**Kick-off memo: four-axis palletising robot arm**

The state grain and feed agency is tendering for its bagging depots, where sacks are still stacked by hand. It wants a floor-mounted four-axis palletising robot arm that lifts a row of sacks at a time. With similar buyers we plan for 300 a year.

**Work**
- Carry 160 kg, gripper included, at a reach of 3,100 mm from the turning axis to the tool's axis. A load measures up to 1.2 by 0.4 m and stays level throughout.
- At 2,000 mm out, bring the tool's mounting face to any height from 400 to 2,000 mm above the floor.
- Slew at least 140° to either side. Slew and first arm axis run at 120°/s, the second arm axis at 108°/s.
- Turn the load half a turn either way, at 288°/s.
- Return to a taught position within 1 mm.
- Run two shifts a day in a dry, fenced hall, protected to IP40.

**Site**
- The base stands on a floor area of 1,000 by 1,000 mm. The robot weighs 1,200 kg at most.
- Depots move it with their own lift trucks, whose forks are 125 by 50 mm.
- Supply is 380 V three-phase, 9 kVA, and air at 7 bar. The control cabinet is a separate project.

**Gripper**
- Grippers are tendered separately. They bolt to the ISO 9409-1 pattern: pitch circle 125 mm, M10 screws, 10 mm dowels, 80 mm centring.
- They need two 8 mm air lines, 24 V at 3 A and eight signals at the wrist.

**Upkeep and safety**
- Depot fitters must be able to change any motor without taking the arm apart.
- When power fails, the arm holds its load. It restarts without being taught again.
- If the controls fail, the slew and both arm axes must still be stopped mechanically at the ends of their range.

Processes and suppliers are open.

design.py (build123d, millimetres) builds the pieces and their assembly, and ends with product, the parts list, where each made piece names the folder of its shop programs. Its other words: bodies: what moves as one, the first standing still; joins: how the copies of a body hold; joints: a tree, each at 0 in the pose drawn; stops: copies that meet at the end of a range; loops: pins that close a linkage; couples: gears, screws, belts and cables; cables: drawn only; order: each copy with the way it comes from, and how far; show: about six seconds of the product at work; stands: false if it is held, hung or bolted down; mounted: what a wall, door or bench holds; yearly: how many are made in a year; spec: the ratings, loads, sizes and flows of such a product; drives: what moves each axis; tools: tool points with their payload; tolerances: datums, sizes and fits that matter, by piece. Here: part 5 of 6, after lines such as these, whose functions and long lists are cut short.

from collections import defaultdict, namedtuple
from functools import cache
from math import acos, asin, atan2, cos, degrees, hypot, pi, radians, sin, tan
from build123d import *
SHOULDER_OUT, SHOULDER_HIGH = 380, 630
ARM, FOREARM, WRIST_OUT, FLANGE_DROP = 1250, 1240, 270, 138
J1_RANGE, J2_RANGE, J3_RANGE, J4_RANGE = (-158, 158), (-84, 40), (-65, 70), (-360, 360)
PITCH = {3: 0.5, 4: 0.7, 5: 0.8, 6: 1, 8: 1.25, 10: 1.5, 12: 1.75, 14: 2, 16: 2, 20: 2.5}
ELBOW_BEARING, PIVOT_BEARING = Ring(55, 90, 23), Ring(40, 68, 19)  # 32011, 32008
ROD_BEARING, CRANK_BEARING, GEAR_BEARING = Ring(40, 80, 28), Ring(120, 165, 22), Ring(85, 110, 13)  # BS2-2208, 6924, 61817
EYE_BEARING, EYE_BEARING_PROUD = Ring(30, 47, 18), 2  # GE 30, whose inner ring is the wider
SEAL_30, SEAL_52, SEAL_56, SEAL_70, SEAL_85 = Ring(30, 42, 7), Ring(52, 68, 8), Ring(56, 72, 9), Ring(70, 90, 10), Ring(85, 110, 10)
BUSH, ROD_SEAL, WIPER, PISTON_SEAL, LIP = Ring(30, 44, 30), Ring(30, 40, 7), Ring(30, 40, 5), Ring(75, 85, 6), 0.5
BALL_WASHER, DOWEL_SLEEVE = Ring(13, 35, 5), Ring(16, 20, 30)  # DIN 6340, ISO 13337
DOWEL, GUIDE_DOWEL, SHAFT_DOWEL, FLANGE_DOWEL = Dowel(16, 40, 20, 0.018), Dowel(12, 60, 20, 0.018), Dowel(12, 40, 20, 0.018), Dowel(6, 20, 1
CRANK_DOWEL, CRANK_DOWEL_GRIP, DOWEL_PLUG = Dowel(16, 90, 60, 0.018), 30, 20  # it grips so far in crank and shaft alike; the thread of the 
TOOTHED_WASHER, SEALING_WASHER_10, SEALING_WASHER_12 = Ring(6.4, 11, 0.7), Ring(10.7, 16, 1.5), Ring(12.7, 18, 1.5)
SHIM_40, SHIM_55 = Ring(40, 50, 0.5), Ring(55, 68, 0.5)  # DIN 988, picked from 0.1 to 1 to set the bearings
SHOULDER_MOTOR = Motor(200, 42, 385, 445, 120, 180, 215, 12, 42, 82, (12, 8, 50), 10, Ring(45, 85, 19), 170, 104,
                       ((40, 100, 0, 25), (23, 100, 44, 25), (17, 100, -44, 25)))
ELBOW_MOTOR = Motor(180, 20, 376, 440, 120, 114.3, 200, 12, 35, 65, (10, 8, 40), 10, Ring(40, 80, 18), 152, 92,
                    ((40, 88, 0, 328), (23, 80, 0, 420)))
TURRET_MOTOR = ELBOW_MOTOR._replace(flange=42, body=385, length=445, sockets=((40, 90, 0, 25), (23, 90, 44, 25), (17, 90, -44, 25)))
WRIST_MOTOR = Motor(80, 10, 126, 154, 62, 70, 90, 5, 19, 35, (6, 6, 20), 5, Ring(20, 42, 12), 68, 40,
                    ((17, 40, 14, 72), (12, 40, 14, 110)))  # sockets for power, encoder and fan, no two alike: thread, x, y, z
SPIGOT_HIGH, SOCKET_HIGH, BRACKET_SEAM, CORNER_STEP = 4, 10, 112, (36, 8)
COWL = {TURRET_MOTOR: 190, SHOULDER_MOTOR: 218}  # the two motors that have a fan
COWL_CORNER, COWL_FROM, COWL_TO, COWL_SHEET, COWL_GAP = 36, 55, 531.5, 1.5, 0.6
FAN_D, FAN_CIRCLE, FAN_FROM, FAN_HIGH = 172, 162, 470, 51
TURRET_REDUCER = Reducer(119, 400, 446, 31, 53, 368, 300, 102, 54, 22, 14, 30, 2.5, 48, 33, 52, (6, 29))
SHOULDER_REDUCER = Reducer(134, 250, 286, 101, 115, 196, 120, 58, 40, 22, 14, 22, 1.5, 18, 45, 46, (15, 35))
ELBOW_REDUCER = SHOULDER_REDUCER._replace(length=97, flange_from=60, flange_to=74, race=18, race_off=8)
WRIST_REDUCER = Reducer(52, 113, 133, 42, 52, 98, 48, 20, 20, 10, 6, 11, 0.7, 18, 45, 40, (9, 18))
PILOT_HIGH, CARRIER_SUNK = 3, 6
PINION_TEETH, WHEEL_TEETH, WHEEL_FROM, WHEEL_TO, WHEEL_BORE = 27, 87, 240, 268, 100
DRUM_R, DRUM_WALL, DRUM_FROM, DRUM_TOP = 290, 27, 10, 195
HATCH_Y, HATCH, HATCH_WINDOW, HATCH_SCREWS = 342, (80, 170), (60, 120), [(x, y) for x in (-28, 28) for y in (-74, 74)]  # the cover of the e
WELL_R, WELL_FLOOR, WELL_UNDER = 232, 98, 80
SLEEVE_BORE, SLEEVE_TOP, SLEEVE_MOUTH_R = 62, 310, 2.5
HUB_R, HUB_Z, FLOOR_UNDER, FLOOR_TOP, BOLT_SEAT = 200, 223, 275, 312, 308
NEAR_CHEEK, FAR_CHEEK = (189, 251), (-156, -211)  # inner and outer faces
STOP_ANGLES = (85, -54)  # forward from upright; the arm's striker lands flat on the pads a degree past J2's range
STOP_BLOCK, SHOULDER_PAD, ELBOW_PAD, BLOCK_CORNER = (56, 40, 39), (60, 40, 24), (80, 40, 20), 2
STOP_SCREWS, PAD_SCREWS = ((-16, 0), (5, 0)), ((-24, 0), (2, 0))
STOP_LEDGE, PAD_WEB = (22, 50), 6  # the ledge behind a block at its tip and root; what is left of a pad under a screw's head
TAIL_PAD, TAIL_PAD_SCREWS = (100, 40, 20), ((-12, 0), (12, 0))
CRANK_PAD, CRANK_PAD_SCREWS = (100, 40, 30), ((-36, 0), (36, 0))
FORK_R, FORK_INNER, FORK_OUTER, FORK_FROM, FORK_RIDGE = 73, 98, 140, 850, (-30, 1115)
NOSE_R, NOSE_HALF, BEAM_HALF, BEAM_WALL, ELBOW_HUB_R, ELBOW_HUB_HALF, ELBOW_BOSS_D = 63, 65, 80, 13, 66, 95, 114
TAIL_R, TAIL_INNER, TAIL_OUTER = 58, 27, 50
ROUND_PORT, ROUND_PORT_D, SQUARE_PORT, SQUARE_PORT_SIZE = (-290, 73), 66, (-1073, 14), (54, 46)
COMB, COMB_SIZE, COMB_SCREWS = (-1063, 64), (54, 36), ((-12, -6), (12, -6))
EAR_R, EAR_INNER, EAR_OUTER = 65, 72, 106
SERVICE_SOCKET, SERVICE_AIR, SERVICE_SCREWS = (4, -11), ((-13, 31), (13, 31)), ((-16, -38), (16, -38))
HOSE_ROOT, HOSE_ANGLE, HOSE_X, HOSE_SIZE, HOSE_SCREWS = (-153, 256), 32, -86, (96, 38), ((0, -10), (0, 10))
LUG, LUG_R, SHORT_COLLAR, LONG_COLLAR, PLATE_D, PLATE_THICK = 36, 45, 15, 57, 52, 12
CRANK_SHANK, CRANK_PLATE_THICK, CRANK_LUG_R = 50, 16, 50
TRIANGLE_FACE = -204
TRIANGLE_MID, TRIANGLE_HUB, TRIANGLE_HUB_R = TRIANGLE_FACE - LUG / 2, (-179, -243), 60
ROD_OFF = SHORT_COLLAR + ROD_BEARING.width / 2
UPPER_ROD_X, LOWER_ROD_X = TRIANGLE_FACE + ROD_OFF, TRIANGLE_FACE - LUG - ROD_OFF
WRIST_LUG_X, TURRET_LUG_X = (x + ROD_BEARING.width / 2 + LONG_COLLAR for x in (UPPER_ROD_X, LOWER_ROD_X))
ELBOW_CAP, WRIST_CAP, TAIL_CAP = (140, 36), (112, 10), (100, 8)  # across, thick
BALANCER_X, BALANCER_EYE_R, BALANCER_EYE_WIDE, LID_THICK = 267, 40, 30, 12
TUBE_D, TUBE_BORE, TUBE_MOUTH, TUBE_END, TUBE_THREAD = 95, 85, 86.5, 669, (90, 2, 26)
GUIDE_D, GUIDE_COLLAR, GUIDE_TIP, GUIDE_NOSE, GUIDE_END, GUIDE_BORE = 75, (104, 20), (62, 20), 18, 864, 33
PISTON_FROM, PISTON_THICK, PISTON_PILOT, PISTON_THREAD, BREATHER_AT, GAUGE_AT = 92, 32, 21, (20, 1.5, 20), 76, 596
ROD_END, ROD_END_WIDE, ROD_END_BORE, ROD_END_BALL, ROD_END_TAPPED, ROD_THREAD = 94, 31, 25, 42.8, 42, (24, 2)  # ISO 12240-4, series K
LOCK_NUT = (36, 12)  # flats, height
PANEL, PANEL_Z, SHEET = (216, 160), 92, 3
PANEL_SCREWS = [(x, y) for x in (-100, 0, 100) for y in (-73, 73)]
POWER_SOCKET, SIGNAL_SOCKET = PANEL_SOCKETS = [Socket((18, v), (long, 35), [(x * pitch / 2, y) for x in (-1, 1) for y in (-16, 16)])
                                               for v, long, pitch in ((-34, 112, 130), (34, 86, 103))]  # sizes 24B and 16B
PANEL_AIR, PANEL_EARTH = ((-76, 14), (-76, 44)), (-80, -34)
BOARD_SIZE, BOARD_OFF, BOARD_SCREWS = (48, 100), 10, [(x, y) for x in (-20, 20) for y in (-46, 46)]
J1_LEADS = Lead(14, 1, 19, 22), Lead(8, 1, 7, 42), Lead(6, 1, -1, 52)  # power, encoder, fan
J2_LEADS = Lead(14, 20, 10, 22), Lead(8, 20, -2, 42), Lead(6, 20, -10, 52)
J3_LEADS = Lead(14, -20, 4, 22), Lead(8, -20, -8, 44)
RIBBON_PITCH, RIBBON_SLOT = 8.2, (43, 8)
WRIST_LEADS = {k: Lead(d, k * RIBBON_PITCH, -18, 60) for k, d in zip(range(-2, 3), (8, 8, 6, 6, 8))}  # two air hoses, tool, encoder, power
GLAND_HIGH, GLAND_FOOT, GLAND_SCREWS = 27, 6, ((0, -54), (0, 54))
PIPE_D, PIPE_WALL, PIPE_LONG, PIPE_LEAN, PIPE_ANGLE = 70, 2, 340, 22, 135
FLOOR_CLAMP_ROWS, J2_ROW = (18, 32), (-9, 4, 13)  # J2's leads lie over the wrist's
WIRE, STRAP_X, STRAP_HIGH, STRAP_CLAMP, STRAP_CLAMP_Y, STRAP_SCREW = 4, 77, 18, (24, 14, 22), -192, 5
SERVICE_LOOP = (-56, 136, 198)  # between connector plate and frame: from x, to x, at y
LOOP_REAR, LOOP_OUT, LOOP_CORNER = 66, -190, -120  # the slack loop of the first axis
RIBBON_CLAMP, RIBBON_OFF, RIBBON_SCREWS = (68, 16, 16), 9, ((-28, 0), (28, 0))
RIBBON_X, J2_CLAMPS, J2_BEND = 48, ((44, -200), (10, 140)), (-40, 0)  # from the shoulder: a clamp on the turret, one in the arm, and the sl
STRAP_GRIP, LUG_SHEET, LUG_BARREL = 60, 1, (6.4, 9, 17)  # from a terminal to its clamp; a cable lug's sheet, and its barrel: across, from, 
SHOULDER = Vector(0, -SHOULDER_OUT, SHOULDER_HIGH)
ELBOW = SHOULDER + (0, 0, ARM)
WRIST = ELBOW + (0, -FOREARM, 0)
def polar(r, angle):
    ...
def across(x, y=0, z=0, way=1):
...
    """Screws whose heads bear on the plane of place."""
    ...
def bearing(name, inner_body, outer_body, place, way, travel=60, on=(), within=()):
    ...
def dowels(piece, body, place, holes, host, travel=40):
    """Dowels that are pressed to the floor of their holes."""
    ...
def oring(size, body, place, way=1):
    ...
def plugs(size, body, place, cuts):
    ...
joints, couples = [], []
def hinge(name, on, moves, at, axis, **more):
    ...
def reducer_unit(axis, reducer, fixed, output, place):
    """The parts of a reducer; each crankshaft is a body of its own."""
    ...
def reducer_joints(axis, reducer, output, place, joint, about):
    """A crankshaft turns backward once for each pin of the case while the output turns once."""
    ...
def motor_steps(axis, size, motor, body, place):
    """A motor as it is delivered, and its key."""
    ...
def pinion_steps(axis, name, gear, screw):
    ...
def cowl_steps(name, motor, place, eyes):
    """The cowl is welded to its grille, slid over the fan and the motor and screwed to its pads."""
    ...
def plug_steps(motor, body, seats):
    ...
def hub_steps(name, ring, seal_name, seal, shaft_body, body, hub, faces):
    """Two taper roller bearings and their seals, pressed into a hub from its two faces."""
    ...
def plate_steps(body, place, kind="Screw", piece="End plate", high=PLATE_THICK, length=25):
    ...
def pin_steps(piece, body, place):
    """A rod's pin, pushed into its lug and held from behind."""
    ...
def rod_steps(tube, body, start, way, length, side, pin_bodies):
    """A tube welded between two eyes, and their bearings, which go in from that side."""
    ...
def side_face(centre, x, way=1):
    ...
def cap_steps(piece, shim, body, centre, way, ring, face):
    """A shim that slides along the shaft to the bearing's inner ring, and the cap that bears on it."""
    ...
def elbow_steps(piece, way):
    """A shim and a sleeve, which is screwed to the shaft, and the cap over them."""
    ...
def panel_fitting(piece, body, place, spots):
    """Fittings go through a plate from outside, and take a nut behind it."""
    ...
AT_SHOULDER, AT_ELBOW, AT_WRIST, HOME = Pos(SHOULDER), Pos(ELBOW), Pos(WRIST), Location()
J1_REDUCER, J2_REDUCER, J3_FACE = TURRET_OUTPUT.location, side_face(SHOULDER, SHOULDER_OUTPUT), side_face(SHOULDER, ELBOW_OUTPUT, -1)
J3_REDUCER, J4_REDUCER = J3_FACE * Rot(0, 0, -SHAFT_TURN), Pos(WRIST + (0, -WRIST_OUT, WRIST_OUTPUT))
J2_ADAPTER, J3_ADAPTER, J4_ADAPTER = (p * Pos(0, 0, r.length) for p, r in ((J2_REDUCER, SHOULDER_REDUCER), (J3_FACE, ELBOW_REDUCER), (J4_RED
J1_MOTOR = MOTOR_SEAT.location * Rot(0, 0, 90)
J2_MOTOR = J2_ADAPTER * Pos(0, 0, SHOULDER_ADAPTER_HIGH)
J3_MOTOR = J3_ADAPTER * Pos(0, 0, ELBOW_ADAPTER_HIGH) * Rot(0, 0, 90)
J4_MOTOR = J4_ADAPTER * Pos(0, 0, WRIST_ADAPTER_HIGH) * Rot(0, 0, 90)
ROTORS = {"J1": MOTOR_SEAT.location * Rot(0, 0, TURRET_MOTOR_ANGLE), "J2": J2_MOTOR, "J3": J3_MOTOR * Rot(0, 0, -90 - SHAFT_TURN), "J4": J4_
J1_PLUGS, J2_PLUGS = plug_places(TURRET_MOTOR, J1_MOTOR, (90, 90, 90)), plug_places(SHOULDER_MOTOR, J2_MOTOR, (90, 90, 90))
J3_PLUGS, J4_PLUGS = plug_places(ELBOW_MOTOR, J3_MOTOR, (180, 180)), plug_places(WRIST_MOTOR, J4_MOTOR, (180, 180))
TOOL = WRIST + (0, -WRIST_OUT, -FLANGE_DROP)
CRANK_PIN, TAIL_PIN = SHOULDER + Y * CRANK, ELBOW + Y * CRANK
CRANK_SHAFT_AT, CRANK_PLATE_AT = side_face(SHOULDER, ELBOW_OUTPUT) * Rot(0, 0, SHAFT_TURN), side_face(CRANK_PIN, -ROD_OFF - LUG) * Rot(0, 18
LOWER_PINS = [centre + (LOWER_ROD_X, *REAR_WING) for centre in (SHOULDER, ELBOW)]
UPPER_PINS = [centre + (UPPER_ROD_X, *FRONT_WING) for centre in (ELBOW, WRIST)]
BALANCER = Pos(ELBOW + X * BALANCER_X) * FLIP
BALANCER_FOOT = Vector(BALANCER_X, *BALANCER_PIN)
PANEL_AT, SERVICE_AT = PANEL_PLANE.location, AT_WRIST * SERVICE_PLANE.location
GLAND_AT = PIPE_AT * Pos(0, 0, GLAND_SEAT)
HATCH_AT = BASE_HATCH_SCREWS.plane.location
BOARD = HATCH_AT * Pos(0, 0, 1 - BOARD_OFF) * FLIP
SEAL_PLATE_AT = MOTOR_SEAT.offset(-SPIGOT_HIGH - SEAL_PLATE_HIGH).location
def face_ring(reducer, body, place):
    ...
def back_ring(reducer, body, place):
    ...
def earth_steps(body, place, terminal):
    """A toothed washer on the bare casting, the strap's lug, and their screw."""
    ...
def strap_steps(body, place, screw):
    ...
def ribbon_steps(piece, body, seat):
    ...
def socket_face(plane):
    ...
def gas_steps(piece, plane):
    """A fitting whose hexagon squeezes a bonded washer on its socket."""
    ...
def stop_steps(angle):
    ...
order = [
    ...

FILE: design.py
    dowels("Shaft dowel", "crank", CRANK_SHAFT_AT, CRANK_SHAFT_HOLES[1], "Crank shaft-1", 100),
    *group("centring plate", [{"put": [copy("Centring plate", "upright arm", J2_REDUCER)]}, oring(CENTRING_ORING, "upright arm", J2_REDUCER * Pos(0, 0, -7), -1)], X, 140),
    step([copy("Dowel sleeve", "upright arm", J2_REDUCER * Plane((*spot, -DOWEL_SLEEVE.width / 2), x_dir=(*spot, 0)).location, ("Upright arm-1", "press"))
          for spot in OUTPUT_DOWELS[SHOULDER_REDUCER][2]], X, 140),
    *group("J2 reducer", [{"put": reducer_unit("J2", SHOULDER_REDUCER, "turret", "upright arm", J2_REDUCER)},
                          face_ring(SHOULDER_REDUCER, "upright arm", J2_REDUCER), back_ring(SHOULDER_REDUCER, "turret", J2_REDUCER)], X, 140),
    screws(10, 35, "turret", J2_REDUCER * Pos(0, 0, SHOULDER_REDUCER.flange_to), CASE_SCREWS[SHOULDER_REDUCER][1]),
    screws(14, 160, "upright arm", J2_ADAPTER * Pos(0, 0, -CARRIER_SUNK - 15), OUTPUT_SCREWS[SHOULDER_REDUCER][1]),
    *group("J3 reducer", [{"put": reducer_unit("J3", ELBOW_REDUCER, "turret", "crank", J3_REDUCER)},
                          face_ring(ELBOW_REDUCER, "crank", J3_REDUCER), back_ring(ELBOW_REDUCER, "turret", J3_REDUCER)], -X, 120),
    screws(10, 35, "turret", J3_REDUCER * Pos(0, 0, ELBOW_REDUCER.flange_to), CASE_SCREWS[ELBOW_REDUCER][1]),
    screws(14, 90, "crank", J3_REDUCER * Pos(0, 0, ELBOW_REDUCER.length - CARRIER_SUNK - 15), OUTPUT_SCREWS[ELBOW_REDUCER][1]),
    put("Shoulder adapter", "turret", J2_ADAPTER, 40),
    screws(8, 70, "turret", J2_MOTOR * Pos(0, 0, -7), ADAPTER_SCREWS),
    put("Seal 85", "turret", J2_ADAPTER * Pos(0, 0, SHOULDER_ADAPTER.inside[1][1]), 40, ("Shoulder adapter-1", "press")),
    *plugs(10, "turret", J2_ADAPTER, SHOULDER_PORTS),
    put("Elbow adapter", "turret", J3_ADAPTER, 40),
    screws(8, 40, "turret", J3_MOTOR * Pos(0, 0, -9), ADAPTER_SCREWS),
    put("Seal 56", "turret", J3_ADAPTER * Pos(0, 0, ELBOW_ADAPTER.inside[1][1]), 40, ("Elbow adapter-1", "press")),
    *plugs(10, "turret", J3_ADAPTER, ELBOW_PORTS),
    *group("J2 motor", [*motor_steps("J2", "Shoulder", SHOULDER_MOTOR, "turret", J2_MOTOR), *pinion_steps("J2", "Shoulder pinion", SHOULDER_PINION, 120)], X, 220),
    screws(12, 65, "turret", J2_MOTOR * Pos(0, 0, SHOULDER_MOTOR.flange), motor_screws(SHOULDER_MOTOR)) | {"travel": COWL_TO},
    *cowl_steps("Shoulder", SHOULDER_MOTOR, J2_MOTOR, [(1, 1), (3, 0)]),
    *group("J3 motor", [*motor_steps("J3", "Elbow", ELBOW_MOTOR, "turret", J3_MOTOR), *pinion_steps("J3", "Elbow pinion", ELBOW_PINION, 70)], -X, 160),
    screws(12, 40, "turret", J3_MOTOR * Pos(0, 0, ELBOW_MOTOR.flange), motor_screws(ELBOW_MOTOR)),
    *[s for angle in STOP_ANGLES for s in stop_steps(angle)],

    # elbow
    put("Cable bracket", "upright arm", AT_SHOULDER * ELBOW_PAD_PLANE.location, 120),
    put("Elbow pad", "upright arm", AT_SHOULDER * ELBOW_PAD_PLANE.offset(SHEET).location, 120),
    screws(6, 20, "upright arm", AT_SHOULDER * ELBOW_PAD_PLANE.offset(SHEET + PAD_WEB).location, PAD_SCREWS),
    put("Tail pad", "upright arm", AT_SHOULDER * TAIL_PAD_PLANE.location, 80),
    screws(6, 20, "upright arm", AT_SHOULDER * TAIL_PAD_PLANE.offset(PAD_WEB).location, TAIL_PAD_SCREWS),
    put("Arm clamp", "upright arm", AT_SHOULDER * ARM_RIBBON.location, 60), screws(5, 50, "upright arm", AT_SHOULDER * ARM_RIBBON_SCREWS.plane.location, RIBBON_SCREWS),
    *earth_steps("upright arm", AT_SHOULDER, ARM_EARTH),
    *group("forearm", [{"put": [copy("Forearm", "forearm", AT_ELBOW)]},
                       *hub_steps("Elbow bearing", ELBOW_BEARING, "Seal 70", SEAL_70, "upright arm", "forearm", "Forearm-1", [side_face(ELBOW, w * ELBOW_HUB_HALF, w) for w in (1, -1)]),
                       *hub_steps("Pivot bearing", PIVOT_BEARING, "Seal 52", SEAL_52, "wrist", "forearm", "Forearm-1", [side_face(WRIST, w * NOSE_HALF, w) for w in (1, -1)]),
                       *ribbon_steps("Forearm clamp", "forearm", AT_ELBOW * FOREARM_RIBBON_SCREWS.plane.location),
                       *earth_steps("forearm", AT_ELBOW, FOREARM_EARTH), *strap_steps("forearm", AT_ELBOW, FOREARM_STRAP_SCREW),
                       put("Round grommet", "forearm", AT_ELBOW * across(-BEAM_HALF, *ROUND_PORT, -1).location, 40, ("Forearm-1", "press")),
                       put("Square grommet", "forearm", AT_ELBOW * across(1 - NOSE_HALF, *SQUARE_PORT, -1).location, 40, ("Forearm-1", "press")),
                       *[s for plane in COMB_PLANES for s in (put("Cable comb", "forearm", AT_ELBOW * plane.location, 50),
                                                              screws(4, 10, "forearm", AT_ELBOW * plane.offset(SHEET).location, COMB_SCREWS, "Button screw"))]], Z, 200),
    put("Elbow shaft", "upright arm", side_face(ELBOW, 0), 300),
    *elbow_steps("Triangle cap", -1), *elbow_steps("Balancer cap", 1),

    # wrist, built on a bench
    *group("wrist", [
        {"put": [copy("Wrist housing", "wrist", AT_WRIST)]},
        *group("wrist adapter", [{"put": [copy("Wrist adapter", "wrist", J4_ADAPTER)]},
                                 *[oring(PORT_ORING, "wrist", J4_ADAPTER * Pos(0, 0, z)) | {"travel": 45} for z in PORT_ORINGS_AT]], -Z, 100),
        *group("J4 reducer", [{"put": reducer_unit("J4", WRIST_REDUCER, "wrist", "flange", J4_REDUCER)},
                              face_ring(WRIST_REDUCER, "flange", J4_REDUCER), back_ring(WRIST_REDUCER, "wrist", J4_REDUCER)], -Z, 60),
        screws(5, 30, "wrist", J4_REDUCER * Pos(0, 0, WRIST_REDUCER.flange_from) * FLIP, CASE_SCREWS[WRIST_REDUCER][1]),
        *group("tool flange", [{"put": [copy("Tool flange", "flange", Pos(TOOL))]}, dowels("Flange dowel", "flange", Pos(TOOL), FLANGE_DOWELS, "Tool flange-1")], -Z, 70),
        screws(8, 25, "flange", Pos(TOOL) * FLANGE_BOLTS[0].plane.offset(-FLANGE_BOLTS[0].depth).location, OUTPUT_SCREWS[WRIST_REDUCER][1]),
        *ribbon_steps("Wrist clamp", "wrist", AT_WRIST * WRIST_RIBBON.location),
        *earth_steps("wrist", AT_WRIST, WRIST_EARTH), *strap_steps("wrist", AT_WRIST, WRIST_STRAP_SCREW),
        put("Seal 30", "wrist", J4_ADAPTER * Pos(0, 0, WRIST_ADAPTER.inside[1][1]), 320, ("Wrist adapter-1", "press")),
        *group("J4 motor", [*motor_steps("J4", "Wrist", WRIST_MOTOR, "wrist", J4_MOTOR), *pinion_steps("J4", "Wrist pinion", WRIST_PINION, 70)], Z, 400),
        screws(5, 20, "wrist", J4_MOTOR * Pos(0, 0, WRIST_MOTOR.flange), motor_screws(WRIST_MOTOR)),
        *plugs(8, "wrist", AT_WRIST, WRIST_PORTS), *plugs(8, "flange", Pos(TOOL), FLANGE_DRAIN),
        *pin_steps("Long pin", "wrist", side_face(UPPER_PINS[1], WRIST_LUG_X, -1) * Rot(0, 0, 180)),
        *group("service plate", [{"put": [copy("Service plate", "wrist", SERVICE_AT)]}, *panel_fitting("Air fitting", "wrist", SERVICE_AT, SERVICE_AIR),
                                 *panel_fitting("Tool socket", "wrist", SERVICE_AT, [SERVICE_SOCKET])], X, 60),
        screws(5, 12, "wrist", SERVICE_AT * Pos(0, 0, SHEET), SERVICE_SCREWS),
        put("Hose bracket", "wrist", AT_WRIST * HOSE_PLANE.location, 60),
        screws(5, 12, "wrist", AT_WRIST * HOSE_PLANE.offset(SHEET).location, HOSE_SCREWS),
        *plug_steps(WRIST_MOTOR, "wrist", J4_PLUGS)], -Y, 200),
    put("Wrist shaft", "wrist", side_face(WRIST, 0), 230),
    *cap_steps("Wrist cap", SHIM_40, "wrist", WRIST, -1, WRIST_RING, EAR_OUTER),
    screws(8, 25, "wrist", side_face(WRIST, -EAR_OUTER - WRIST_CAP[1], -1), WRIST_SCREWS),
    *cap_steps("Wrist cap", SHIM_40, "wrist", WRIST, 1, WRIST_RING, EAR_OUTER),
    screws(8, 25, "wrist", side_face(WRIST, EAR_OUTER + WRIST_CAP[1]), WRIST_SCREWS),

    # the three rods and the triangle
    put("Crank pin", "crank", side_face(CRANK_PIN, -ROD_OFF), 45), put("Crank plate", "crank", CRANK_PLATE_AT, 30),
    screws(12, 40, "crank", CRANK_PLATE_AT * Pos(0, 0, CRANK_PLATE_THICK), CRANK_PLATE_SCREWS),
    put("Guide washer", "crank", side_face(CRANK_PIN, -ROD_OFF), 50),
    {"group": "rear rod", "steps": rod_steps("Upright rod", "rear rod", CRANK_PIN, Z, ARM, X, ("crank", "forearm"))},
    step(["@rear rod"], X, 45) | {"turn": {"at": CRANK_PIN, "axis": -X, "angle": 8}},
    *plate_steps("crank", side_face(CRANK_PIN, ROD_BEARING.width / 2), "Button screw"),
    put("Tail shaft", "forearm", side_face(TAIL_PIN, 0), 120),
    *cap_steps("Tail cap", SHIM_40, "forearm", TAIL_PIN, -1, ROD_BEARING.width / 2, TAIL_OUTER),
    screws(6, 20, "forearm", side_face(TAIL_PIN, -TAIL_OUTER - TAIL_CAP[1], -1), TAIL_SCREWS),
    *cap_steps("Tail cap", SHIM_40, "forearm", TAIL_PIN, 1, ROD_BEARING.width / 2, TAIL_OUTER),
    screws(6, 20, "forearm", side_face(TAIL_PIN, TAIL_OUTER + TAIL_CAP[1]), TAIL_SCREWS),
    *group("upper rod", rod_steps("Upper rod", "upper rod", UPPER_PINS[0], -Y, FOREARM, X, ("triangle", "wrist")), -X, 60),
    *plate_steps("wrist", side_face(UPPER_PINS[1], UPPER_ROD_X - ROD_BEARING.width / 2, -1) * Rot(0, 0, 180)),
    put("Shim 40", "upright arm", side_face(ELBOW, SHIM_40.width - FORK_OUTER - STUB_RING, -1), 70),
    *group("triangle", [{"put": [copy("Triangle", "triangle", AT_ELBOW)]},
                        *hub_steps("Pivot bearing", PIVOT_BEARING, "Seal 52", SEAL_52, "upright arm", "triangle", "Triangle-1",
                                   [side_face(ELBOW, x, w) for x, w in zip(TRIANGLE_HUB, (1, -1))]),
                        *[s for lug in (side_face(UPPER_PINS[0], TRIANGLE_FACE), side_face(LOWER_PINS[1], TRIANGLE_FACE - LUG, -1))
                          for s in (*pin_steps("Short pin", "triangle", lug), put("Guide washer", "triangle", lug, 50))]], -X, 120),
    *plate_steps("upright arm", side_face(ELBOW, -FORK_OUTER - STUB_END, -1), piece="Seal runner", high=RUNNER_HIGH, length=20),
    *plate_steps("triangle", side_face(UPPER_PINS[0], UPPER_ROD_X + ROD_BEARING.width / 2)),
    *pin_steps("Long pin", "turret", side_face(LOWER_PINS[0], TURRET_LUG_X, -1)),
    *group("lower rod", rod_steps("Upright rod", "lower rod", LOWER_PINS[0], Z, ARM, -X, ("turret", "triangle")), -X, 60),
    *plate_steps("turret", side_face(LOWER_PINS[0], LOWER_ROD_X - ROD_BEARING.width / 2, -1)),
    *plate_steps("triangle", side_face(LOWER_PINS[1], LOWER_ROD_X - ROD_BEARING.width / 2, -1)),

    # the turret's motor
    *group("J1 motor", [*motor_steps("J1", "Turret", TURRET_MOTOR, "turret", J1_MOTOR),
                        *group("seal plate", [{"put": [copy("Seal plate", "turret", SEAL_PLATE_AT)]},
                                              put("Seal 56", "turret", SEAL_PLATE_AT * Pos(0, 0, SEAL_PLATE.inside[0][1]), 30, ("Seal plate-1", "press")),
                                              oring(SEAL_PLATE_ORING, "turret", SEAL_PLATE_AT * Pos(0, 0, 8), -1)], -Z, 100),
                        *pinion_steps("J1", "Turret pinion", TURRET_PINION, 60)], Z, 600),
    screws(12, 65, "turret", J1_MOTOR * Pos(0, 0, TURRET_MOTOR.flange), motor_screws(TURRET_MOTOR)) | {"travel": COWL_TO},
    *cowl_steps("Turret", TURRET_MOTOR, J1_MOTOR, [(3, 1)]),

    # balancer: it is fitted empty and charged on the robot, with the arm upright
    *group("balancer", [
        {"put": [copy("Balancer guide", "balancer", BALANCER)]},
        put("Rod seal", "balancer", BALANCER * Pos(0, 0, BALANCER_GUIDE.inside[1][1]) * FLIP, 50, ("Balancer guide-1", "press")),
        put("Bush", "balancer", BALANCER * Pos(0, 0, GUIDE_START), 50, ("Balancer guide-1", "press"), way=-1),
        put("Wiper", "balancer", BALANCER * Pos(0, 0, GUIDE_END - WIPER.width), 30, ("Balancer guide-1", "press")),
        oring(GUIDE_ORING, "balancer", BALANCER * Pos(0, 0, GUIDE_ORING_AT), -1),
        *group("piston rod", [{"put": [copy("Balancer rod", "balancer rod", BALANCER)]}, oring(PISTON_ORING, "balancer rod", BALANCER * Pos(0, 0, PISTON_ORING_AT), -1),
                              put("Piston", "balancer rod", BALANCER, 40, way=-1),
                              put("Piston seal", "balancer rod", BALANCER * Pos(0, 0, PISTON_SEAL_AT), 40, ("Piston-1", "press"), way=-1)], Z, 900),
        *group("balancer tube", [{"put": [copy("Balancer tube", "balancer", BALANCER)]},
                                 put("Balancer lid", "balancer", BALANCER, 30, ("Balancer tube-1", "weld"), way=-1),
                                 *[put("Breather socket", "balancer", BALANCER * plane.location, 30, ("Balancer tube-1", "weld")) for plane in SOCKET_PLANES],
                                 step([copy("Balancer eye", "balancer", Plane(BALANCER.position, x_dir=-Z, z_dir=X), ("Balancer lid-1", "weld"))], Z, 30),
                                 bearing("Eye bearing", "upright arm", "balancer", side_face(ELBOW, BALANCER_X - EYE_BEARING.width / 2), X),
                                 put("Eye circlip", "balancer", side_face(ELBOW, BALANCER_X + EYE_BEARING.width / 2), 30, ("Balancer eye-1", "snap"))], Z, 640),
        put("Breather", "balancer", socket_face(BREATHER_PLANE), 30), *gas_steps("Pressure gauge", GAUGE_PLANE), *gas_steps("Charging valve", VALVE_PLANE),
        *[put("Lock nut", "balancer rod", BALANCER * Pos(0, 0, BALANCER_LENGTH - ROD_END - k * LOCK_NUT[1]) * Rot(0, 0, 30 * k), 70) for k in (2, 1)],
        step([copy("Rod end", "balancer rod", BALANCER * Pos(0, 0, BALANCER_LENGTH)), copy("Rod end ball", "turret", across(*BALANCER_FOOT))], -Z, 50)], X, 60),
    put("Ball washer", "turret", across(BALANCER_X + ROD_END_WIDE / 2, *BALANCER_PIN), 30),
    screws(12, 25, "turret", across(BALANCER_X + ROD_END_WIDE / 2 + BALL_WASHER.width, *BALANCER_PIN)),
    put("Trunnion plate", "upright arm", side_face(ELBOW, BALANCER_X + EYE_RING), 50),
    screws(6, 25, "upright arm", side_face(ELBOW, BALANCER_X + EYE_RING + TRUNNION_PLATE_HIGH), BALANCER_CAP_HOLES[-1].spots),

    # plugs, the connector plate and the battery cover
    *plug_steps(TURRET_MOTOR, "turret", J1_PLUGS), *plug_steps(SHOULDER_MOTOR, "turret", J2_PLUGS), *plug_steps(ELBOW_MOTOR, "turret", J3_PLUGS),
    *group("connector plate", [
        {"put": [copy("Connector plate", "base", PANEL_AT)]},
        put("Power socket", "base", PANEL_AT * Pos(*POWER_SOCKET.at, SHEET), 40), put("Signal socket", "base", PANEL_AT * Pos(*SIGNAL_SOCKET.at, SHEET), 40),
        screws(4, 12, "base", PANEL_AT * Pos(0, 0, SHEET + 4), SOCKET_SCREWS),
        step([copy("Nut M4", "base", PANEL_AT * Pos(*spot) * FLIP) for spot in SOCKET_SCREWS], -Y, 30),
        *panel_fitting("Air fitting", "base", PANEL_AT, PANEL_AIR),
        put("Earth stud", "base", PANEL_AT * Pos(*PANEL_EARTH, SHEET), 40), put("Toothed washer", "base", PANEL_AT * Pos(*PANEL_EARTH) * FLIP, 30),
        put("Earth nut", "base", PANEL_AT * Pos(*PANEL_EARTH, -TOOTHED_WASHER.width) * FLIP, 30)], Y, 80),
    screws(5, 12, "base", PANEL_AT * Pos(0, 0, SHEET), PANEL_SCREWS),
    *group("battery cover", [
        {"put": [copy("Battery cover", "base", HATCH_AT)]},
        step([copy("Standoff", "base", HATCH_AT * Pos(*spot, SHEET) * FLIP, ("Battery cover-1", "press")) for spot in BOARD_SCREWS], Z, 30),
        put("Battery board", "base", BOARD, 40), screws(3, 8, "base", BOARD * Pos(0, 0, BOARD_THICK), BOARD_SCREWS)], Z, 60),
    screws(5, 12, "base", HATCH_AT * Pos(0, 0, SHEET), HATCH_SCREWS),
]

# ================================================================ joints: J2 and J3 count backward and upward
hinge("J1", "base", "turret", Z * HUB_Z, Z, range=J1_RANGE)
# The controller also keeps J2 + J3, the forearm's slope, from -100 to 25, so each runs its range with the other set by "after"
hinge("J2", "turret", "upright arm", SHOULDER + X * NEAR_CHEEK[0], -X, range=J2_RANGE, after={"J3": -15})
hinge("J3", "upright arm", "forearm", ELBOW, -X, range=J3_RANGE, after={"J2": -45})
hinge("wrist pivot", "forearm", "wrist", WRIST, -X)
hinge("J4", "wrist", "flange", TOOL + Z * 40, Z, range=J4_RANGE)
hinge("crank", "turret", "crank", SHOULDER + X * FAR_CHEEK[1], -X)
hinge("rear rod", "crank", "rear rod", CRANK_PIN, -X)
hinge("triangle", "upright arm", "triangle", ELBOW + X * TRIANGLE_MID, -X)
hinge("lower rod", "turret", "lower rod", LOWER_PINS[0], -X)
hinge("upper rod", "triangle", "upper rod", UPPER_PINS[0], -X)
hinge("balancer", "upright arm", "balancer", BALANCER.position, -X)
joints.append({"name": "balancer stroke", "type": "slide", "on": "balancer", "moves": "balancer rod", "at": point(BALANCER, 0, 0, GUIDE_END), "axis": -Z})
loops = [{"between": pair, "at": at, "axis": X} for pair, at in ((["rear rod", "forearm"], TAIL_PIN), (["lower rod", "triangle"], LOWER_PINS[1]),
                                                                 (["upper rod", "wrist"], UPPER_PINS[1]), (["balancer rod", "turret"], BALANCER_FOOT))]

reducer_joints("J1", TURRET_REDUCER, "turret", J1_REDUCER, "J1", Z)
hinge("centre gear", "turret", "centre gear", Z * WHEEL_FROM, Z)
hinge("J1 rotor", "turret", "J1 rotor", J1_MOTOR.position, Z)
couples += [{"follows": "centre gear", "drive": "J1 crankshaft 1", "ratio": -TURRET_REDUCER.planet / TURRET_REDUCER.sun, "between": ["Centre gear-1", "J1 crankshaft-1"]},
            {"follows": "J1 rotor", "drive": "centre gear", "ratio": -WHEEL_TEETH / PINION_TEETH, "between": ["Turret pinion-1", "Centre wheel-1"]}]
for axis, gears, housing, output, seat, joint, about, sun in (("J2", SHOULDER_REDUCER, "turret", "upright arm", J2_REDUCER, "J2", -X, "Shoulder pinion-1"),
                                                             ("J3", ELBOW_REDUCER, "turret", "crank", J3_REDUCER, "crank", -X, "Elbow pinion-1"),
                                                             ("J4", WRIST_REDUCER, "wrist", "flange", J4_REDUCER, "J4", Z, "Wrist pinion-1")):
    reducer_joints(axis, gears, output, seat, joint, about)
    hinge(f"{axis} rotor", housing, f"{axis} rotor", ROTORS[axis].position, about)
    couples.append({"follows": f"{axis} rotor", "drive": f"{axis} crankshaft 1", "ratio": -gears.planet / gears.sun - 1 / gears.pins,
                    "between": [sun, f"{axis} crankshaft-1"], "planet": True})

# ================================================================ harness
FLEX_REACH, PIPE_BEND, RIBBON_HIGH, THROUGH_CLAMP = 110, 140, 345, [(STRAP_GRIP + u, STRAP_HIGH) for u in (-14, 24)]
PANEL_BACK, BOARD_PLUG = SHEET - 22, (0, -39)


def cable(d, *corners, finish="black rubber"):
    """Runs past corners (body, point) in bends of four diameters, unless a radius follows; where the body changes, it sweeps freely round the joint."""
    names, points, radii = zip(*((body, Vector(p), max([4 * d, *radius])) for body, p, *radius in corners))
    legs = [b - a for a, b in zip(points, points[1:])]
    ways = [leg.normalized() for leg in legs]
    wanted = [0, *(r * tan(radians(a.get_angle(b)) / 2) for r, a, b in zip(radii[1:], ways, ways[1:])), 0]
    through = [[names[0], points[0], ways[0]]]
    for k in range(1, len(legs)):
        sides = ((legs[k - 1].length - 2, wanted[k - 1]), (legs[k].length - 2, wanted[k + 1]))
        if names[k] == names[k - 1]:
            reach = wanted[k] * min(1, *(room / (wanted[k] + other) for room, other in sides))
        else:
            reach = min(FLEX_REACH, *(room - other for room, other in sides))
        through += [[names[k - 1], points[k] - ways[k - 1] * reach, ways[k - 1]], [names[k], points[k] + ways[k] * reach, ways[k]]]
    return {"d": d, "finish": finish, "through": through + [[names[-1], points[-1], ways[-1]]]}


def on(body, *points):
    return [(body, p) for p in points]


def socket_pin(socket, u, v):
    return point(PANEL_AT, *shifted([(u, v)], PANEL_SOCKETS[socket].at)[0], PANEL_BACK)


def up_the_sleeve(lead, start, rise, onward):
    """From the connector plate in a service loop, which lets the plate come out by 130, to the frame; then in a slack loop round the hollow base, which
    only pays out length. It takes J1's twist loose and greased in sleeve and standpipe, where nothing grips it below the gland; it rises out of that, and goes on level."""
    (d, x, y, low), (left, right, rear) = lead, SERVICE_LOOP
    sill = [(left / 2 - 1.3 * x, DRUM_R - 10, low + 14)] * (d < 10)  # the thin leads gather over the power cables
    loop = [(right - x, rear - x), (right - x, LOOP_REAR + x), (LOOP_OUT - x, LOOP_REAR + x),
            (LOOP_OUT - x, LOOP_CORNER - 0.42 * x), (LOOP_CORNER - 0.42 * x, LOOP_OUT - x), (x, LOOP_OUT - x), (x, y)]
    knee = FLOOR_TOP - Vector(x, y).dot(TURRET_PIPE_SCREWS.plane.x_dir) * tan(radians(PIPE_LEAN / 2))
    crest = point(GLAND_AT * Rot(0, 0, -PIPE_ANGLE), x, y, GLAND_HIGH + rise)
    return (on("base", start, start - Y * 24, *sill, (left - 1.4 * x, rear - x, low + 12), *((*corner, low) for corner in loop))
            + on("turret", (x, y, (WELL_UNDER + SLEEVE_TOP) / 2)) + [("turret", (x, y, knee), PIPE_BEND)] + on("turret", crest, (*onward, crest.Z)))


def by_floor_clamp(aside, behind, high):
    return point(TURRET_CLAMP_SCREWS.plane, aside, behind, high)


def into_plug(body, motor, seats, k, straight):
    outlet = plug_outlet(motor.sockets[k][0])
    return on(body, point(seats[k], *(outlet + X * straight)), point(seats[k], *outlet))


def j1_cable(k, start, rise, high, lane):
    """Turns back from the gland, and comes down under the way of the rear rod to its plug behind the motor."""
    lead, plug = J1_LEADS[k], into_plug("turret", TURRET_MOTOR, J1_PLUGS, k, 0)[1][1]
    return cable(lead.d, *up_the_sleeve(lead, start, rise, (-70, lane)), *on("turret", (-10, lane, high), (plug.X, plug.Y, high), plug))


def j2_cable(k, start, rise, high, lane):
    """Comes down beside the standpipe to the floor clamp, and crosses under the crank."""
    lead, row = J2_LEADS[k], FLOOR_CLAMP_ROWS[1]
    end = into_plug("turret", SHOULDER_MOTOR, J2_PLUGS, k, 4 * lead.d)
    turn_x, _, z = end[0][1]
    drop, *floor = (by_floor_clamp(J2_ROW[k], *at) for at in ((66, row), (-30, row), (-110, row + 18)))
    return cable(lead.d, *up_the_sleeve(lead, start, rise, (drop.X, drop.Y)), *on("turret", drop, *floor, (140, lane, high), (140, lane, z), (turn_x, lane, z)), *end)


def j3_cable(k, start, rise, z):
    lead, end = J3_LEADS[k], into_plug("turret", ELBOW_MOTOR, J3_PLUGS, k, 90)
    return cable(lead.d, *up_the_sleeve(lead, start, rise, (-240 - lead.y, 70 + 1.5 * lead.y)),
                 *on("turret", (-305 - 3 * lead.y, -245, z), (end[0][1].X + 40, -245, z)), *end)


def to_the_wrist(k, start, past, *end, **more):
    """One of five leads that lie side by side: down to the floor clamp, in a slack bend between two clamps at the shoulder, up the hollow arm,
    in a loop between two at the elbow, through the forearm, and over the wrist's axis to a clamp on the wrist."""
    def beside(body, origin, *corners):
        return on(body, *(origin + at + Vector(side) * k * RIBBON_PITCH for at, side in corners))

    gap, low, (round_y, round_z), (square_y, square_z) = -BEAM_HALF - RIBBON_OFF, RIBBON_HIGH - SHOULDER_HIGH, ROUND_PORT, SQUARE_PORT
    sill, bend = WRIST_RIBBON.origin.Z + RIBBON_OFF, Vector(RIBBON_X, *J2_BEND)
    under, over = (bend + (Vector(RIBBON_X, *at) - bend) * 1.4 for at in J2_CLAMPS)
    return cable(WRIST_LEADS[k].d, *up_the_sleeve(WRIST_LEADS[k], start, 50 + 6 * k, (-190 + 15 * k, 0)),
                 *on("turret", *(by_floor_clamp(k * RIBBON_PITCH, behind, FLOOR_CLAMP_ROWS[0]) for behind in (84, -30))),
                 *beside("turret", SHOULDER, ((RIBBON_X, 274, low), (1, 0.6, 0)), (under, X)),
                 *beside("upright arm", SHOULDER, (bend, X), (over, X), ((-20, 0, 400), (0.8, -0.8, 0)), ((gap, -30, 640), (0, -1.1, 0)), ((gap, -30, 910), -Y),
                         (point(ARM_RIBBON, 0, -35, RIBBON_OFF), (0, -0.95, 0.38)), (point(ARM_RIBBON, 0, 110, RIBBON_OFF), (0, -0.9, 0.45))),
                 *beside("forearm", ELBOW, ((gap, 155, 175), (0, -1.1, -1.4)), ((gap, -100, round_z), (0, 0.2, -1)), ((gap, -170, round_z), -Z),
                         ((-125, round_y + 36, round_z), -Z), ((-25, round_y - 36, round_z), -Z), ((-18, square_y, square_z), -Z), ((-138, square_y, square_z), -Z)),
                 *beside("wrist", WRIST, ((-138, 0, 0), (0, 0, -1.1)), ((-150, WRIST_POCKET[0], sill), (1.4, 1, 0)), (point(WRIST_RIBBON, 0, -past, RIBBON_OFF), Y)),
                 *end, **more)


def fan_lead(motor, place):
    """Under the cowl, from the third socket to the fan's frame."""
    x, y = motor.frame / 2 + 1, -56
    return cable(WIRE, *on("turret", *(point(place, *at) for at in ((x, y, motor.flange), (x, y, motor.body + 20),
                                                                    (*polar(FAN_CIRCLE / 2, -30), FAN_FROM - 20), (*polar(FAN_CIRCLE / 2, -30), FAN_FROM)))))


def earth(*corners):
    return cable(WIRE, *corners, finish="green plastic")


def from_lug(body, place, terminal, *onward):
    """Out of a lug's barrel, and on past corners (along, above) in line with it."""
    high = TOOTHED_WASHER.width + LUG_BARREL[0] / 2 - 0.2
    return on(body, *(point(place * terminal.plane.location, u, 0, w) for u, w in ((LUG_BARREL[2] - 2, high), (LUG_BARREL[2] + 8, high), *onward)))


# Supply: the cabinet, which is left out, takes 380 V three-phase, 9 kVA, and feeds the two sockets on the base.
#   540 V link from its rectifier, 17 A: servo drives for J1 and J3 (17 A, 42 A peak), J2 (26 A, 65 A) and J4 (3 A, 9 A), each through its power cable
#   24 V brake rail from its own supply, 5 A: relay board, then one pair in each power cable (1.3 A, J4 0.5 A)
#   power socket: nine of its 70 A poles take the phases of J1 to J3, eleven of its 10 A poles those of J4 and the four brake pairs
#   24 V service rail from its own supply, 6 A: two fans of 1.3 A on their cables, and the tool socket with 3 A and eight signals of the I/O module
#   5 V from each drive, 0.2 A: its absolute encoder and the winding's thermal protector, through the encoder cable
#   3.6 V from the battery board, 0.4 mA: joins the four encoder cables at the signal socket
#   stop buttons on cabinet and pendant, and the fence's gate, in two channels: they open the mains contactors and the brake relays
#   earth: the stud on the connector plate and the screw on the base; turret and wrist through their motors' cables, the two arms by straps from these,
#   each end on a terminal of its own, whose screw takes no thread locker
# All thirteen leads through J1 are torsion-rated robot cables and hoses in PUR, for 360 degrees a metre each way
cables = [
    j1_cable(0, socket_pin(0, -22, -4), 52, 460, 210), j1_cable(1, socket_pin(1, -20, -13), 68, 474, 224), j1_cable(2, socket_pin(1, -20, -3), 80, 483, 234),
    j2_cable(0, socket_pin(0, 2, -4), 124, 388, -108), j2_cable(1, socket_pin(1, 38, -13), 96, 372, -92), j2_cable(2, socket_pin(1, 39, -3), 84, 363, -80),
    j3_cable(0, socket_pin(0, -46, -4), 50, 600), j3_cable(1, socket_pin(1, -37, -13), 50, 620),
    to_the_wrist(2, socket_pin(0, 12, 13), 96, *into_plug("wrist", WRIST_MOTOR, J4_PLUGS, 0, 38)),
    to_the_wrist(1, socket_pin(1, -9, 7), 86, *into_plug("wrist", WRIST_MOTOR, J4_PLUGS, 1, 28)),
    to_the_wrist(0, socket_pin(1, -21, 7), 30, *on("wrist", *(point(SERVICE_AT, *SERVICE_SOCKET, SHEET - BULKHEAD - z) for z in (45, 0)))),
    *[to_the_wrist(k, point(PANEL_AT, *inlet, SHEET - BULKHEAD), 30, *on("wrist", *(point(SERVICE_AT, *outlet, SHEET - BULKHEAD - z) for z in (24, 0))), finish="blue plastic")
      for k, inlet, outlet in zip((-2, -1), PANEL_AIR, SERVICE_AIR)],
    fan_lead(TURRET_MOTOR, J1_MOTOR), fan_lead(SHOULDER_MOTOR, J2_MOTOR),
    cable(WIRE, *on("base", *(point(BOARD, *BOARD_PLUG, z) for z in (BOARD_THICK, 22)), *((x, WELL_R + 24, 144) for x in (-70, 70)),
                    socket_pin(1, -37, 14) - Y * 24, socket_pin(1, -37, 14))),
    earth(*on("base", *(point(PANEL_AT, *PANEL_EARTH, -z) for z in (13, 40)), socket_pin(0, -52, 12) - Y * 21, socket_pin(0, -52, 12))),
    earth(*from_lug("turret", HOME, TURRET_EARTH), *on("turret", *((STRAP_X, STRAP_CLAMP_Y + y, FLOOR_TOP + STRAP_HIGH) for y in (44, -76))),
          *on("upright arm", SHOULDER + X * STRAP_X, SHOULDER + (STRAP_X, 97, 80)), *from_lug("upright arm", AT_SHOULDER, ARM_EARTH)[::-1]),
    earth(*from_lug("forearm", AT_ELBOW, FOREARM_EARTH, *THROUGH_CLAMP), *on("forearm", WRIST + (-129, 104, -22)),
          *on("wrist", WRIST - X * 129), *from_lug("wrist", AT_WRIST, WRIST_EARTH, *THROUGH_CLAMP, (100, STRAP_HIGH + 8))[::-1]),
]

# ================================================================ pieces
RED, BLACK, BLACKENED, BRIGHT, AMBER = "#e8242c paint", "#1e1e20 paint", "blackened steel", "steel", "#c8781e plastic"
IRON, DUCTILE, CAST_ALUMINIUM, ALUMINIUM = "cast iron", "ductile iron", "aluminium A356", "aluminium 6061-T6"  # A356 is heat treated to T6
C45, ALLOY, GEAR_STEEL, S355, DC01, BRONZE = "steel C45", "alloy steel 42CrMo4", "case-hardening steel 16MnCr5", "structural steel S355", "steel DC01", "phosphor bronze"
for material, finish, names in (
        (IRON, BLACK, ["Base"]), (DUCTILE, RED, ["Turret", "Crank"]), (DUCTILE, BLACK, ["Triangle"]),
        (CAST_ALUMINIUM, RED, ["Upright arm", "Forearm", "Wrist housing"]),
        (GEAR_STEEL, BRIGHT, ["Turret pinion", "Shoulder pinion", "Elbow pinion", "Wrist pinion", "Centre gear", "Centre wheel"]),
        (ALLOY, BRIGHT, ["Crank shaft", "Elbow shaft", "Wrist shaft", "Tail shaft", "Balancer rod"]),
        (ALLOY, BLACKENED, ["Elbow sleeve", "Balancer cap", "Triangle cap", "Short pin", "Long pin", "Crank pin", "Crank plate", "End plate"]),
        (C45, BLACKENED, ["Shoulder adapter", "Elbow adapter", "Tool flange", "Wrist cap", "Tail cap", "Seal runner", "Trunnion plate",
                          "Stop peg", "Stop block", "Base stop"]),
        (C45, BLACK, ["Balancer guide"]), (ALLOY, "zinc steel", ["Balancer pin"]), (S355, BLACKENED, ["Cable sleeve"]),
        (ALUMINIUM, "aluminium", ["Seal plate", "Centring plate", "Wrist adapter"]), (BRONZE, "bronze", ["Bush", "Piston"]),
        (S355, BLACK, ["Rod eye", "Upright rod", "Upper rod", "Balancer eye", "Balancer lid", "Balancer tube", "Breather socket",
                       "Standpipe", "Standpipe foot", "Standpipe flange"]),
        (DC01, "#b8681c paint", ["Hose bracket"]), ("FR4", "green", ["Battery board"]), ("acetal (POM)", "black plastic", ["Guide washer"]),
        (DC01, BLACK, ["Turret cowl half", "Turret fan grille", "Shoulder cowl half", "Shoulder fan grille",
                       "Connector plate", "Battery cover", "Floor cover", "Service plate", "Cable comb", "Cable bracket"])):
    pieces |= {name: {"folder": name.lower().replace(" ", "_"), "material": material, "finish": finish} for name in names}


def thread(male, d, pitch, start, end):
    return {"male": male, "d": d, "pitch": pitch, "from": start, "to": end}


def tapped(*cuts):
    return [thread(False, c.d, PITCH[c.d], point(c.plane, *spot, 0), point(c.plane, *spot, -c.depth)) for c in cuts for spot in c.spots]


# threads by which made pieces screw together: male, diameter, pitch, from z, to z
THREADS = {"Balancer tube": [(False, *TUBE_THREAD[:2], TUBE_END, GUIDE_THREAD_FROM - 2)], "Balancer guide": [(True, *TUBE_THREAD[:2], GUIDE_THREAD_FROM, TUBE_END - 5)],
           "Piston": [(False, *PISTON_THREAD[:2], PISTON_FROM, PISTON_THREAD_TO)],
           "Balancer rod": [(True, *PISTON_THREAD[:2], PISTON_FROM, PISTON_THREAD_TO - 3), (True, *ROD_THREAD, ROD_TIP, ROD_SHOULDER + 5)]}
for name, listed in THREADS.items():
    pieces[name]["threads"] = [thread(male, d, pitch, Z * start, Z * end) for male, d, pitch, start, end in listed]


def bought(name, what, finish, grams, material="steel C45", **more):
    pieces[name] = {"bought": what, "finish": finish, "material": material, "grams": grams, **more}


for size, motor, rating, grams in (
        ("Turret", TURRET_MOTOR, "5.5 kW 35 N m", (12000, 15000, 10000, 370, 3500, 300)),
        ("Shoulder", SHOULDER_MOTOR, "7.5 kW 48 N m", (17000, 24000, 15000, 420, 4500, 300)),
        ("Elbow", ELBOW_MOTOR, "5.5 kW 35 N m", (8500, 15000, 10000, 370, 3500, 300)),
        ("Wrist", WRIST_MOTOR, "1 kW 3.2 N m", (1300, 850, 750, 70, 400, 60))):
    what = f"AC servo motor 400 V {rating}, frame {motor.frame}, {motor.length} long, with 24 V brake, absolute encoder and thermal protector"
    for (part, finish, material), mass in zip((("frame", "#2a2a2c paint", "aluminium A380"), ("stator", "copper", "electrical steel"), ("rotor", BRIGHT, C45),
                                               ("bearing", BRIGHT, "bearing steel 100Cr6"), ("brake", "zinc steel", C45), ("encoder", "black plastic", "PBT-GF30")), grams):
        bought(f"{size} motor {part}", what, finish, mass, material)
    pieces[f"{size} motor rotor"]["threads"] = tapped(shaft_thread(motor))
    pieces[f"{size} motor frame"]["threads"] = [thread(True, d, 1, (x + SOCKET_HIGH, y, z), (x, y, z)) for d, x, y, z in motor.sockets]
    bought(f"{size} motor key", "parallel key DIN 6885 A {} x {} x {}".format(*motor.key), BRIGHT, round(motor.key[0] * motor.key[1] * motor.key[2] / 135))
    if motor in COWL:
        pieces[f"{size} motor frame"]["threads"] += tapped(*cowl_screws(motor), FAN_SCREWS)
bought("Fan", "axial fan 172 x 51, 24 V 30 W, protected to IP54", "black plastic", 800, "PBT-GF30")
for axis, gears, what, grams in (
        ("J1", TURRET_REDUCER, "hollow cycloidal reducer, 3100 N m", (20000, 39000, 1700, 7000, 1200)),
        ("J2", SHOULDER_REDUCER, "cycloidal reducer, 4400 N m", (19000, 14000, 950, 5000, 1100)),
        ("J3", ELBOW_REDUCER, "cycloidal reducer, 3200 N m, tilt 7000 N m running and 14000 momentary", (13900, 11400, 1550, 2500, 900)),
        ("J4", WRIST_REDUCER, "cycloidal reducer, 250 N m", (1100, 1550, 80, 300, 80))):
    for part, mass in zip(("reducer case", "reducer carrier", "main bearing", "cycloid disc", "crankshaft"), grams):
        bought(f"{axis} {part}", f"{what}, {gears.flange} across, with main bearings and output seal",
               BLACKENED if axis in ("J1", "J3") and part == "reducer case" else BRIGHT, mass, "bearing steel 100Cr6")
    pieces[f"{axis} reducer case"]["threads"], pieces[f"{axis} reducer carrier"]["threads"] = tapped(*case_threads(gears)), tapped(*carrier_threads(gears))
for name, what, grams in (("Elbow bearing", "taper roller bearing 32011, 55 x 90 x 23", 560), ("Pivot bearing", "taper roller bearing 32008, 40 x 68 x 19", 280),
                          ("Rod bearing", "sealed spherical roller bearing BS2-2208-2RS, 40 x 80 x 28, static rating 90 kN", 580),
                          ("Crank bearing", "ball bearing 6924-2RS C3, 120 x 165 x 22, static rating 54 kN", 1200),
                          ("Eye bearing", "sealed spherical plain bearing GE 30 UK-2RS with PTFE liner, 30 x 47 x 22", 160),
                          ("Gear bearing", "ball bearing 61817, 85 x 110 x 13", 270)):
    for part, thirds in (("inner", 2), ("outer", 1)):  # the rolling elements count with the inner ring
        bought(f"{name} {part}", what, BRIGHT, round(grams * thirds / 3), "bearing steel 100Cr6")
for seal in (SEAL_30, SEAL_52, SEAL_56, SEAL_70, SEAL_85):
    bought(f"Seal {seal.bore}", "radial shaft seal FKM {} x {} x {}".format(*seal), "black rubber", round(seal.d * seal.width / 22), "rubber FKM")

for d, what, grams in ((40, "power plug M40, 3 + PE + 2 poles, 630 V 70 A", 260), (23, "signal plug M23, 12 poles, 160 V 7 A", 110), (17, "plug M17, 7 poles, 630 V 14 A", 45),
                       (12, "signal plug M12, A-coded, shielded, 12 poles, 30 V 1.5 A", 25)):
    bought(f"Plug M{d}", f"keyed angled {what}", "#2a2a2c paint", grams, "zinc", threads=[thread(False, d, 1, Z, Z * SOCKET_HIGH)])
bought("Circlip", "circlip DIN 472 80 x 2.5", BLACKENED, 22, "spring steel", flexible=True)
bought("Eye circlip", "circlip DIN 472 47 x 1.75", BLACKENED, 7, "spring steel", flexible=True)
bought("Ball washer", "hardened washer DIN 6340 {} x {} x {}".format(*BALL_WASHER), BLACKENED, 32)
bought("Dowel sleeve", "slotted spring pin ISO 13337 20 x 30", BLACKENED, 25, "spring steel")
for name, size in (("Dowel", DOWEL), ("Crank dowel", CRANK_DOWEL), ("Guide dowel", GUIDE_DOWEL), ("Shaft dowel", SHAFT_DOWEL),
                   ("Flange dowel", FLANGE_DOWEL), ("Foot dowel", FLANGE_DOWEL)):
    bought(name, f"hardened dowel pin ISO 8734 {size.d} m6 x {size.long}", BRIGHT, round(size.d ** 2 * size.long / 163), "bearing steel 100Cr6")
for name, what, size, grams in (("Piston seal", "piston U-cup seal", PISTON_SEAL, 8), ("Rod seal", "rod U-cup seal", ROD_SEAL, 4), ("Wiper", "steel-cased rod wiper", WIPER, 8)):
    bought(name, what + " NBR {} x {} x {}".format(*size), "black rubber", grams, "rubber NBR")
bought("Toothed washer", "toothed lock washer DIN 6798 A 6.4", "zinc steel", 0.3, "spring steel")
bought("Cable lug", "tinned ring terminal DIN 46234 6-6, crimped on its wire", "zinc steel", 2, "copper")
bought("Eye bolt", "eye bolt DIN 580 M8", "zinc steel", 60, threads=[thread(True, 8, PITCH[8], Z * 0, Z * -13)])
for shim in (SHIM_40, SHIM_55):
    bought(f"Shim {shim.bore}", "shim ring DIN 988 {} x {} x {}".format(*shim), BRIGHT, round(shim.d / 15), "spring steel")
for size, washer, grams in ((10, SEALING_WASHER_10, 1.1), (12, SEALING_WASHER_12, 1.3)):
    bought(f"Sealing washer {size}", "bonded sealing washer {} x {} x {}".format(*washer), "zinc steel", grams, DC01)
for name, size, grams in (("Shoulder pad", SHOULDER_PAD, 70), ("Elbow pad", ELBOW_PAD, 80), ("Tail pad", TAIL_PAD, 100), ("Crank pad", CRANK_PAD, 145)):
    bought(name, "polyurethane buffer pad {} x {} x {}, 90 Shore A, with steel sleeves for its screws".format(*size), AMBER, grams, "TPU")
bought("Harness frame", "split cable entry frame with rubber inserts, strain relief for 13 leads", "black plastic", 110, "PA6-GF30")
bought("Harness gland", "split flanged cable gland with a rubber insert, strain relief for 13 leads", "black plastic", 95, "PA6-GF30")
bought("Floor clamp", "split rubber-lined cable clamp for eight leads in two rows", "black plastic", 45, "PA6-GF30")
bought("Strap clamp", "split rubber-lined cable clamp for one lead of 4", "black plastic", 8, "PA6-GF30")
for name in ("Shoulder clamp", "Forearm clamp", "Wrist clamp"):
    bought(name, "split rubber-lined cable clamp for five leads", "black plastic", 15, "PA6-GF30")
bought("Arm clamp", "split rubber-lined cable clamp for five leads, with M5 inserts", "black plastic", 18, "PA6-GF30",
       threads=tapped(Cut("tap", level(0, way=-1), 5, RIBBON_CLAMP[2], RIBBON_SCREWS)))
bought("Round grommet", "split round cable grommet for five leads", "black rubber", 38, "rubber NBR")
bought("Square grommet", "split oblong cable grommet for five leads", "black rubber", 25, "rubber NBR")
bought("Peg buffer", "polyurethane buffer sleeve 35 x 46 x 60, 90 Shore A", AMBER, 48, "TPU")
bought("Rod end", "rod end ISO 12240-4 K with PTFE liner, bore 25, female M24x2", "zinc steel", 560,
       threads=[thread(False, *ROD_THREAD, Z * -ROD_END, Z * (ROD_END_TAPPED - ROD_END))])
bought("Rod end ball", pieces["Rod end"]["bought"], BRIGHT, 170, "bearing steel 100Cr6")
bought("Breather", "breather filter M10, cap 16", "black plastic", 6, "PA6", threads=[thread(True, 10, PITCH[10], Z * 0, Z * -STEM)])
bought("Pressure gauge", "pressure gauge 40, 0 to 60 bar, rear stem M10, in a rubber boot", "black plastic", 70, "brass C360", threads=pieces["Breather"]["threads"])
bought("Charging valve", "nitrogen charging valve, 200 bar, stem M10, hexagon 17, neck Vg8 with sealing cap", BLACKENED, 25, threads=pieces["Breather"]["threads"])
bought("Power socket", "heavy-duty panel socket size 24B, six modules, 400 V, 10 poles of 70 A, 12 of 10 A and PE", "grey paint", 480, "aluminium A380")
bought("Signal socket", "heavy-duty panel socket size 16B, 72 poles, 250 V 10 A", "grey paint", 280, "aluminium A380")
bought("Air fitting", "bulkhead push-in fitting M16x1 for hose 8, 10 bar", "chrome", 40, "brass C360", threads=[thread(True, 16, 1, Z * 0, Z * -BULKHEAD)])
bought("Tool socket", "panel socket M16x1, 12 poles, 60 V 3 A", "#2f6b4a plastic", 20, "PA6-GF30", threads=[thread(True, 16, 1, Z * 0, Z * -BULKHEAD)])
bought("Panel nut", "panel nut M16x1", "chrome", 5, "brass C360", threads=[thread(False, 16, 1, Z * 0, Z * 4)])
# The lock nuts, with their fine thread, are to ISO 8675
pieces |= {name: {"bought": what} for name, what in (("Grease plug M10", "ISO4026 M10x10"), ("Grease plug M8", "ISO4026 M8x8"), ("Dowel plug", "ISO4026 M20x20"),
                                                      ("Lock nut", "ISO4035 M24x2"), ("Nut M4", "ISO4032 M4"), ("Standoff", "STANDOFF M3x12"),
                                                      ("Earth stud", "ISO4762 M6x16"), ("Earth nut", "ISO4032 M6"))}


def copies(piece, shape):
    return [place * shape for place in places[piece]]


if __name__ == "__main__":
    assembly = Compound(children=[
        *copies("Base", make_base()),  # Base
        *copies("Floor cover", make_floor_cover()),  # Floor cover
        *copies("Cable sleeve", make_cable_sleeve()),  # Cable sleeve
        *copies("Base stop", make_base_stop()),  # Base stop
        *copies("Centre gear", make_centre_gear()),  # Centre gear
        *copies("Centre wheel", make_centre_wheel()),  # Centre wheel
        *copies("Turret", make_turret()),  # Turret
        *copies("Stop peg", make_stop_peg()),  # Stop peg
        *copies("Upright arm", make_upright_arm()),  # Upright arm
        *copies("Crank shaft", make_crank_shaft()),  # Crank shaft
        *copies("Crank", make_crank()),  # Crank
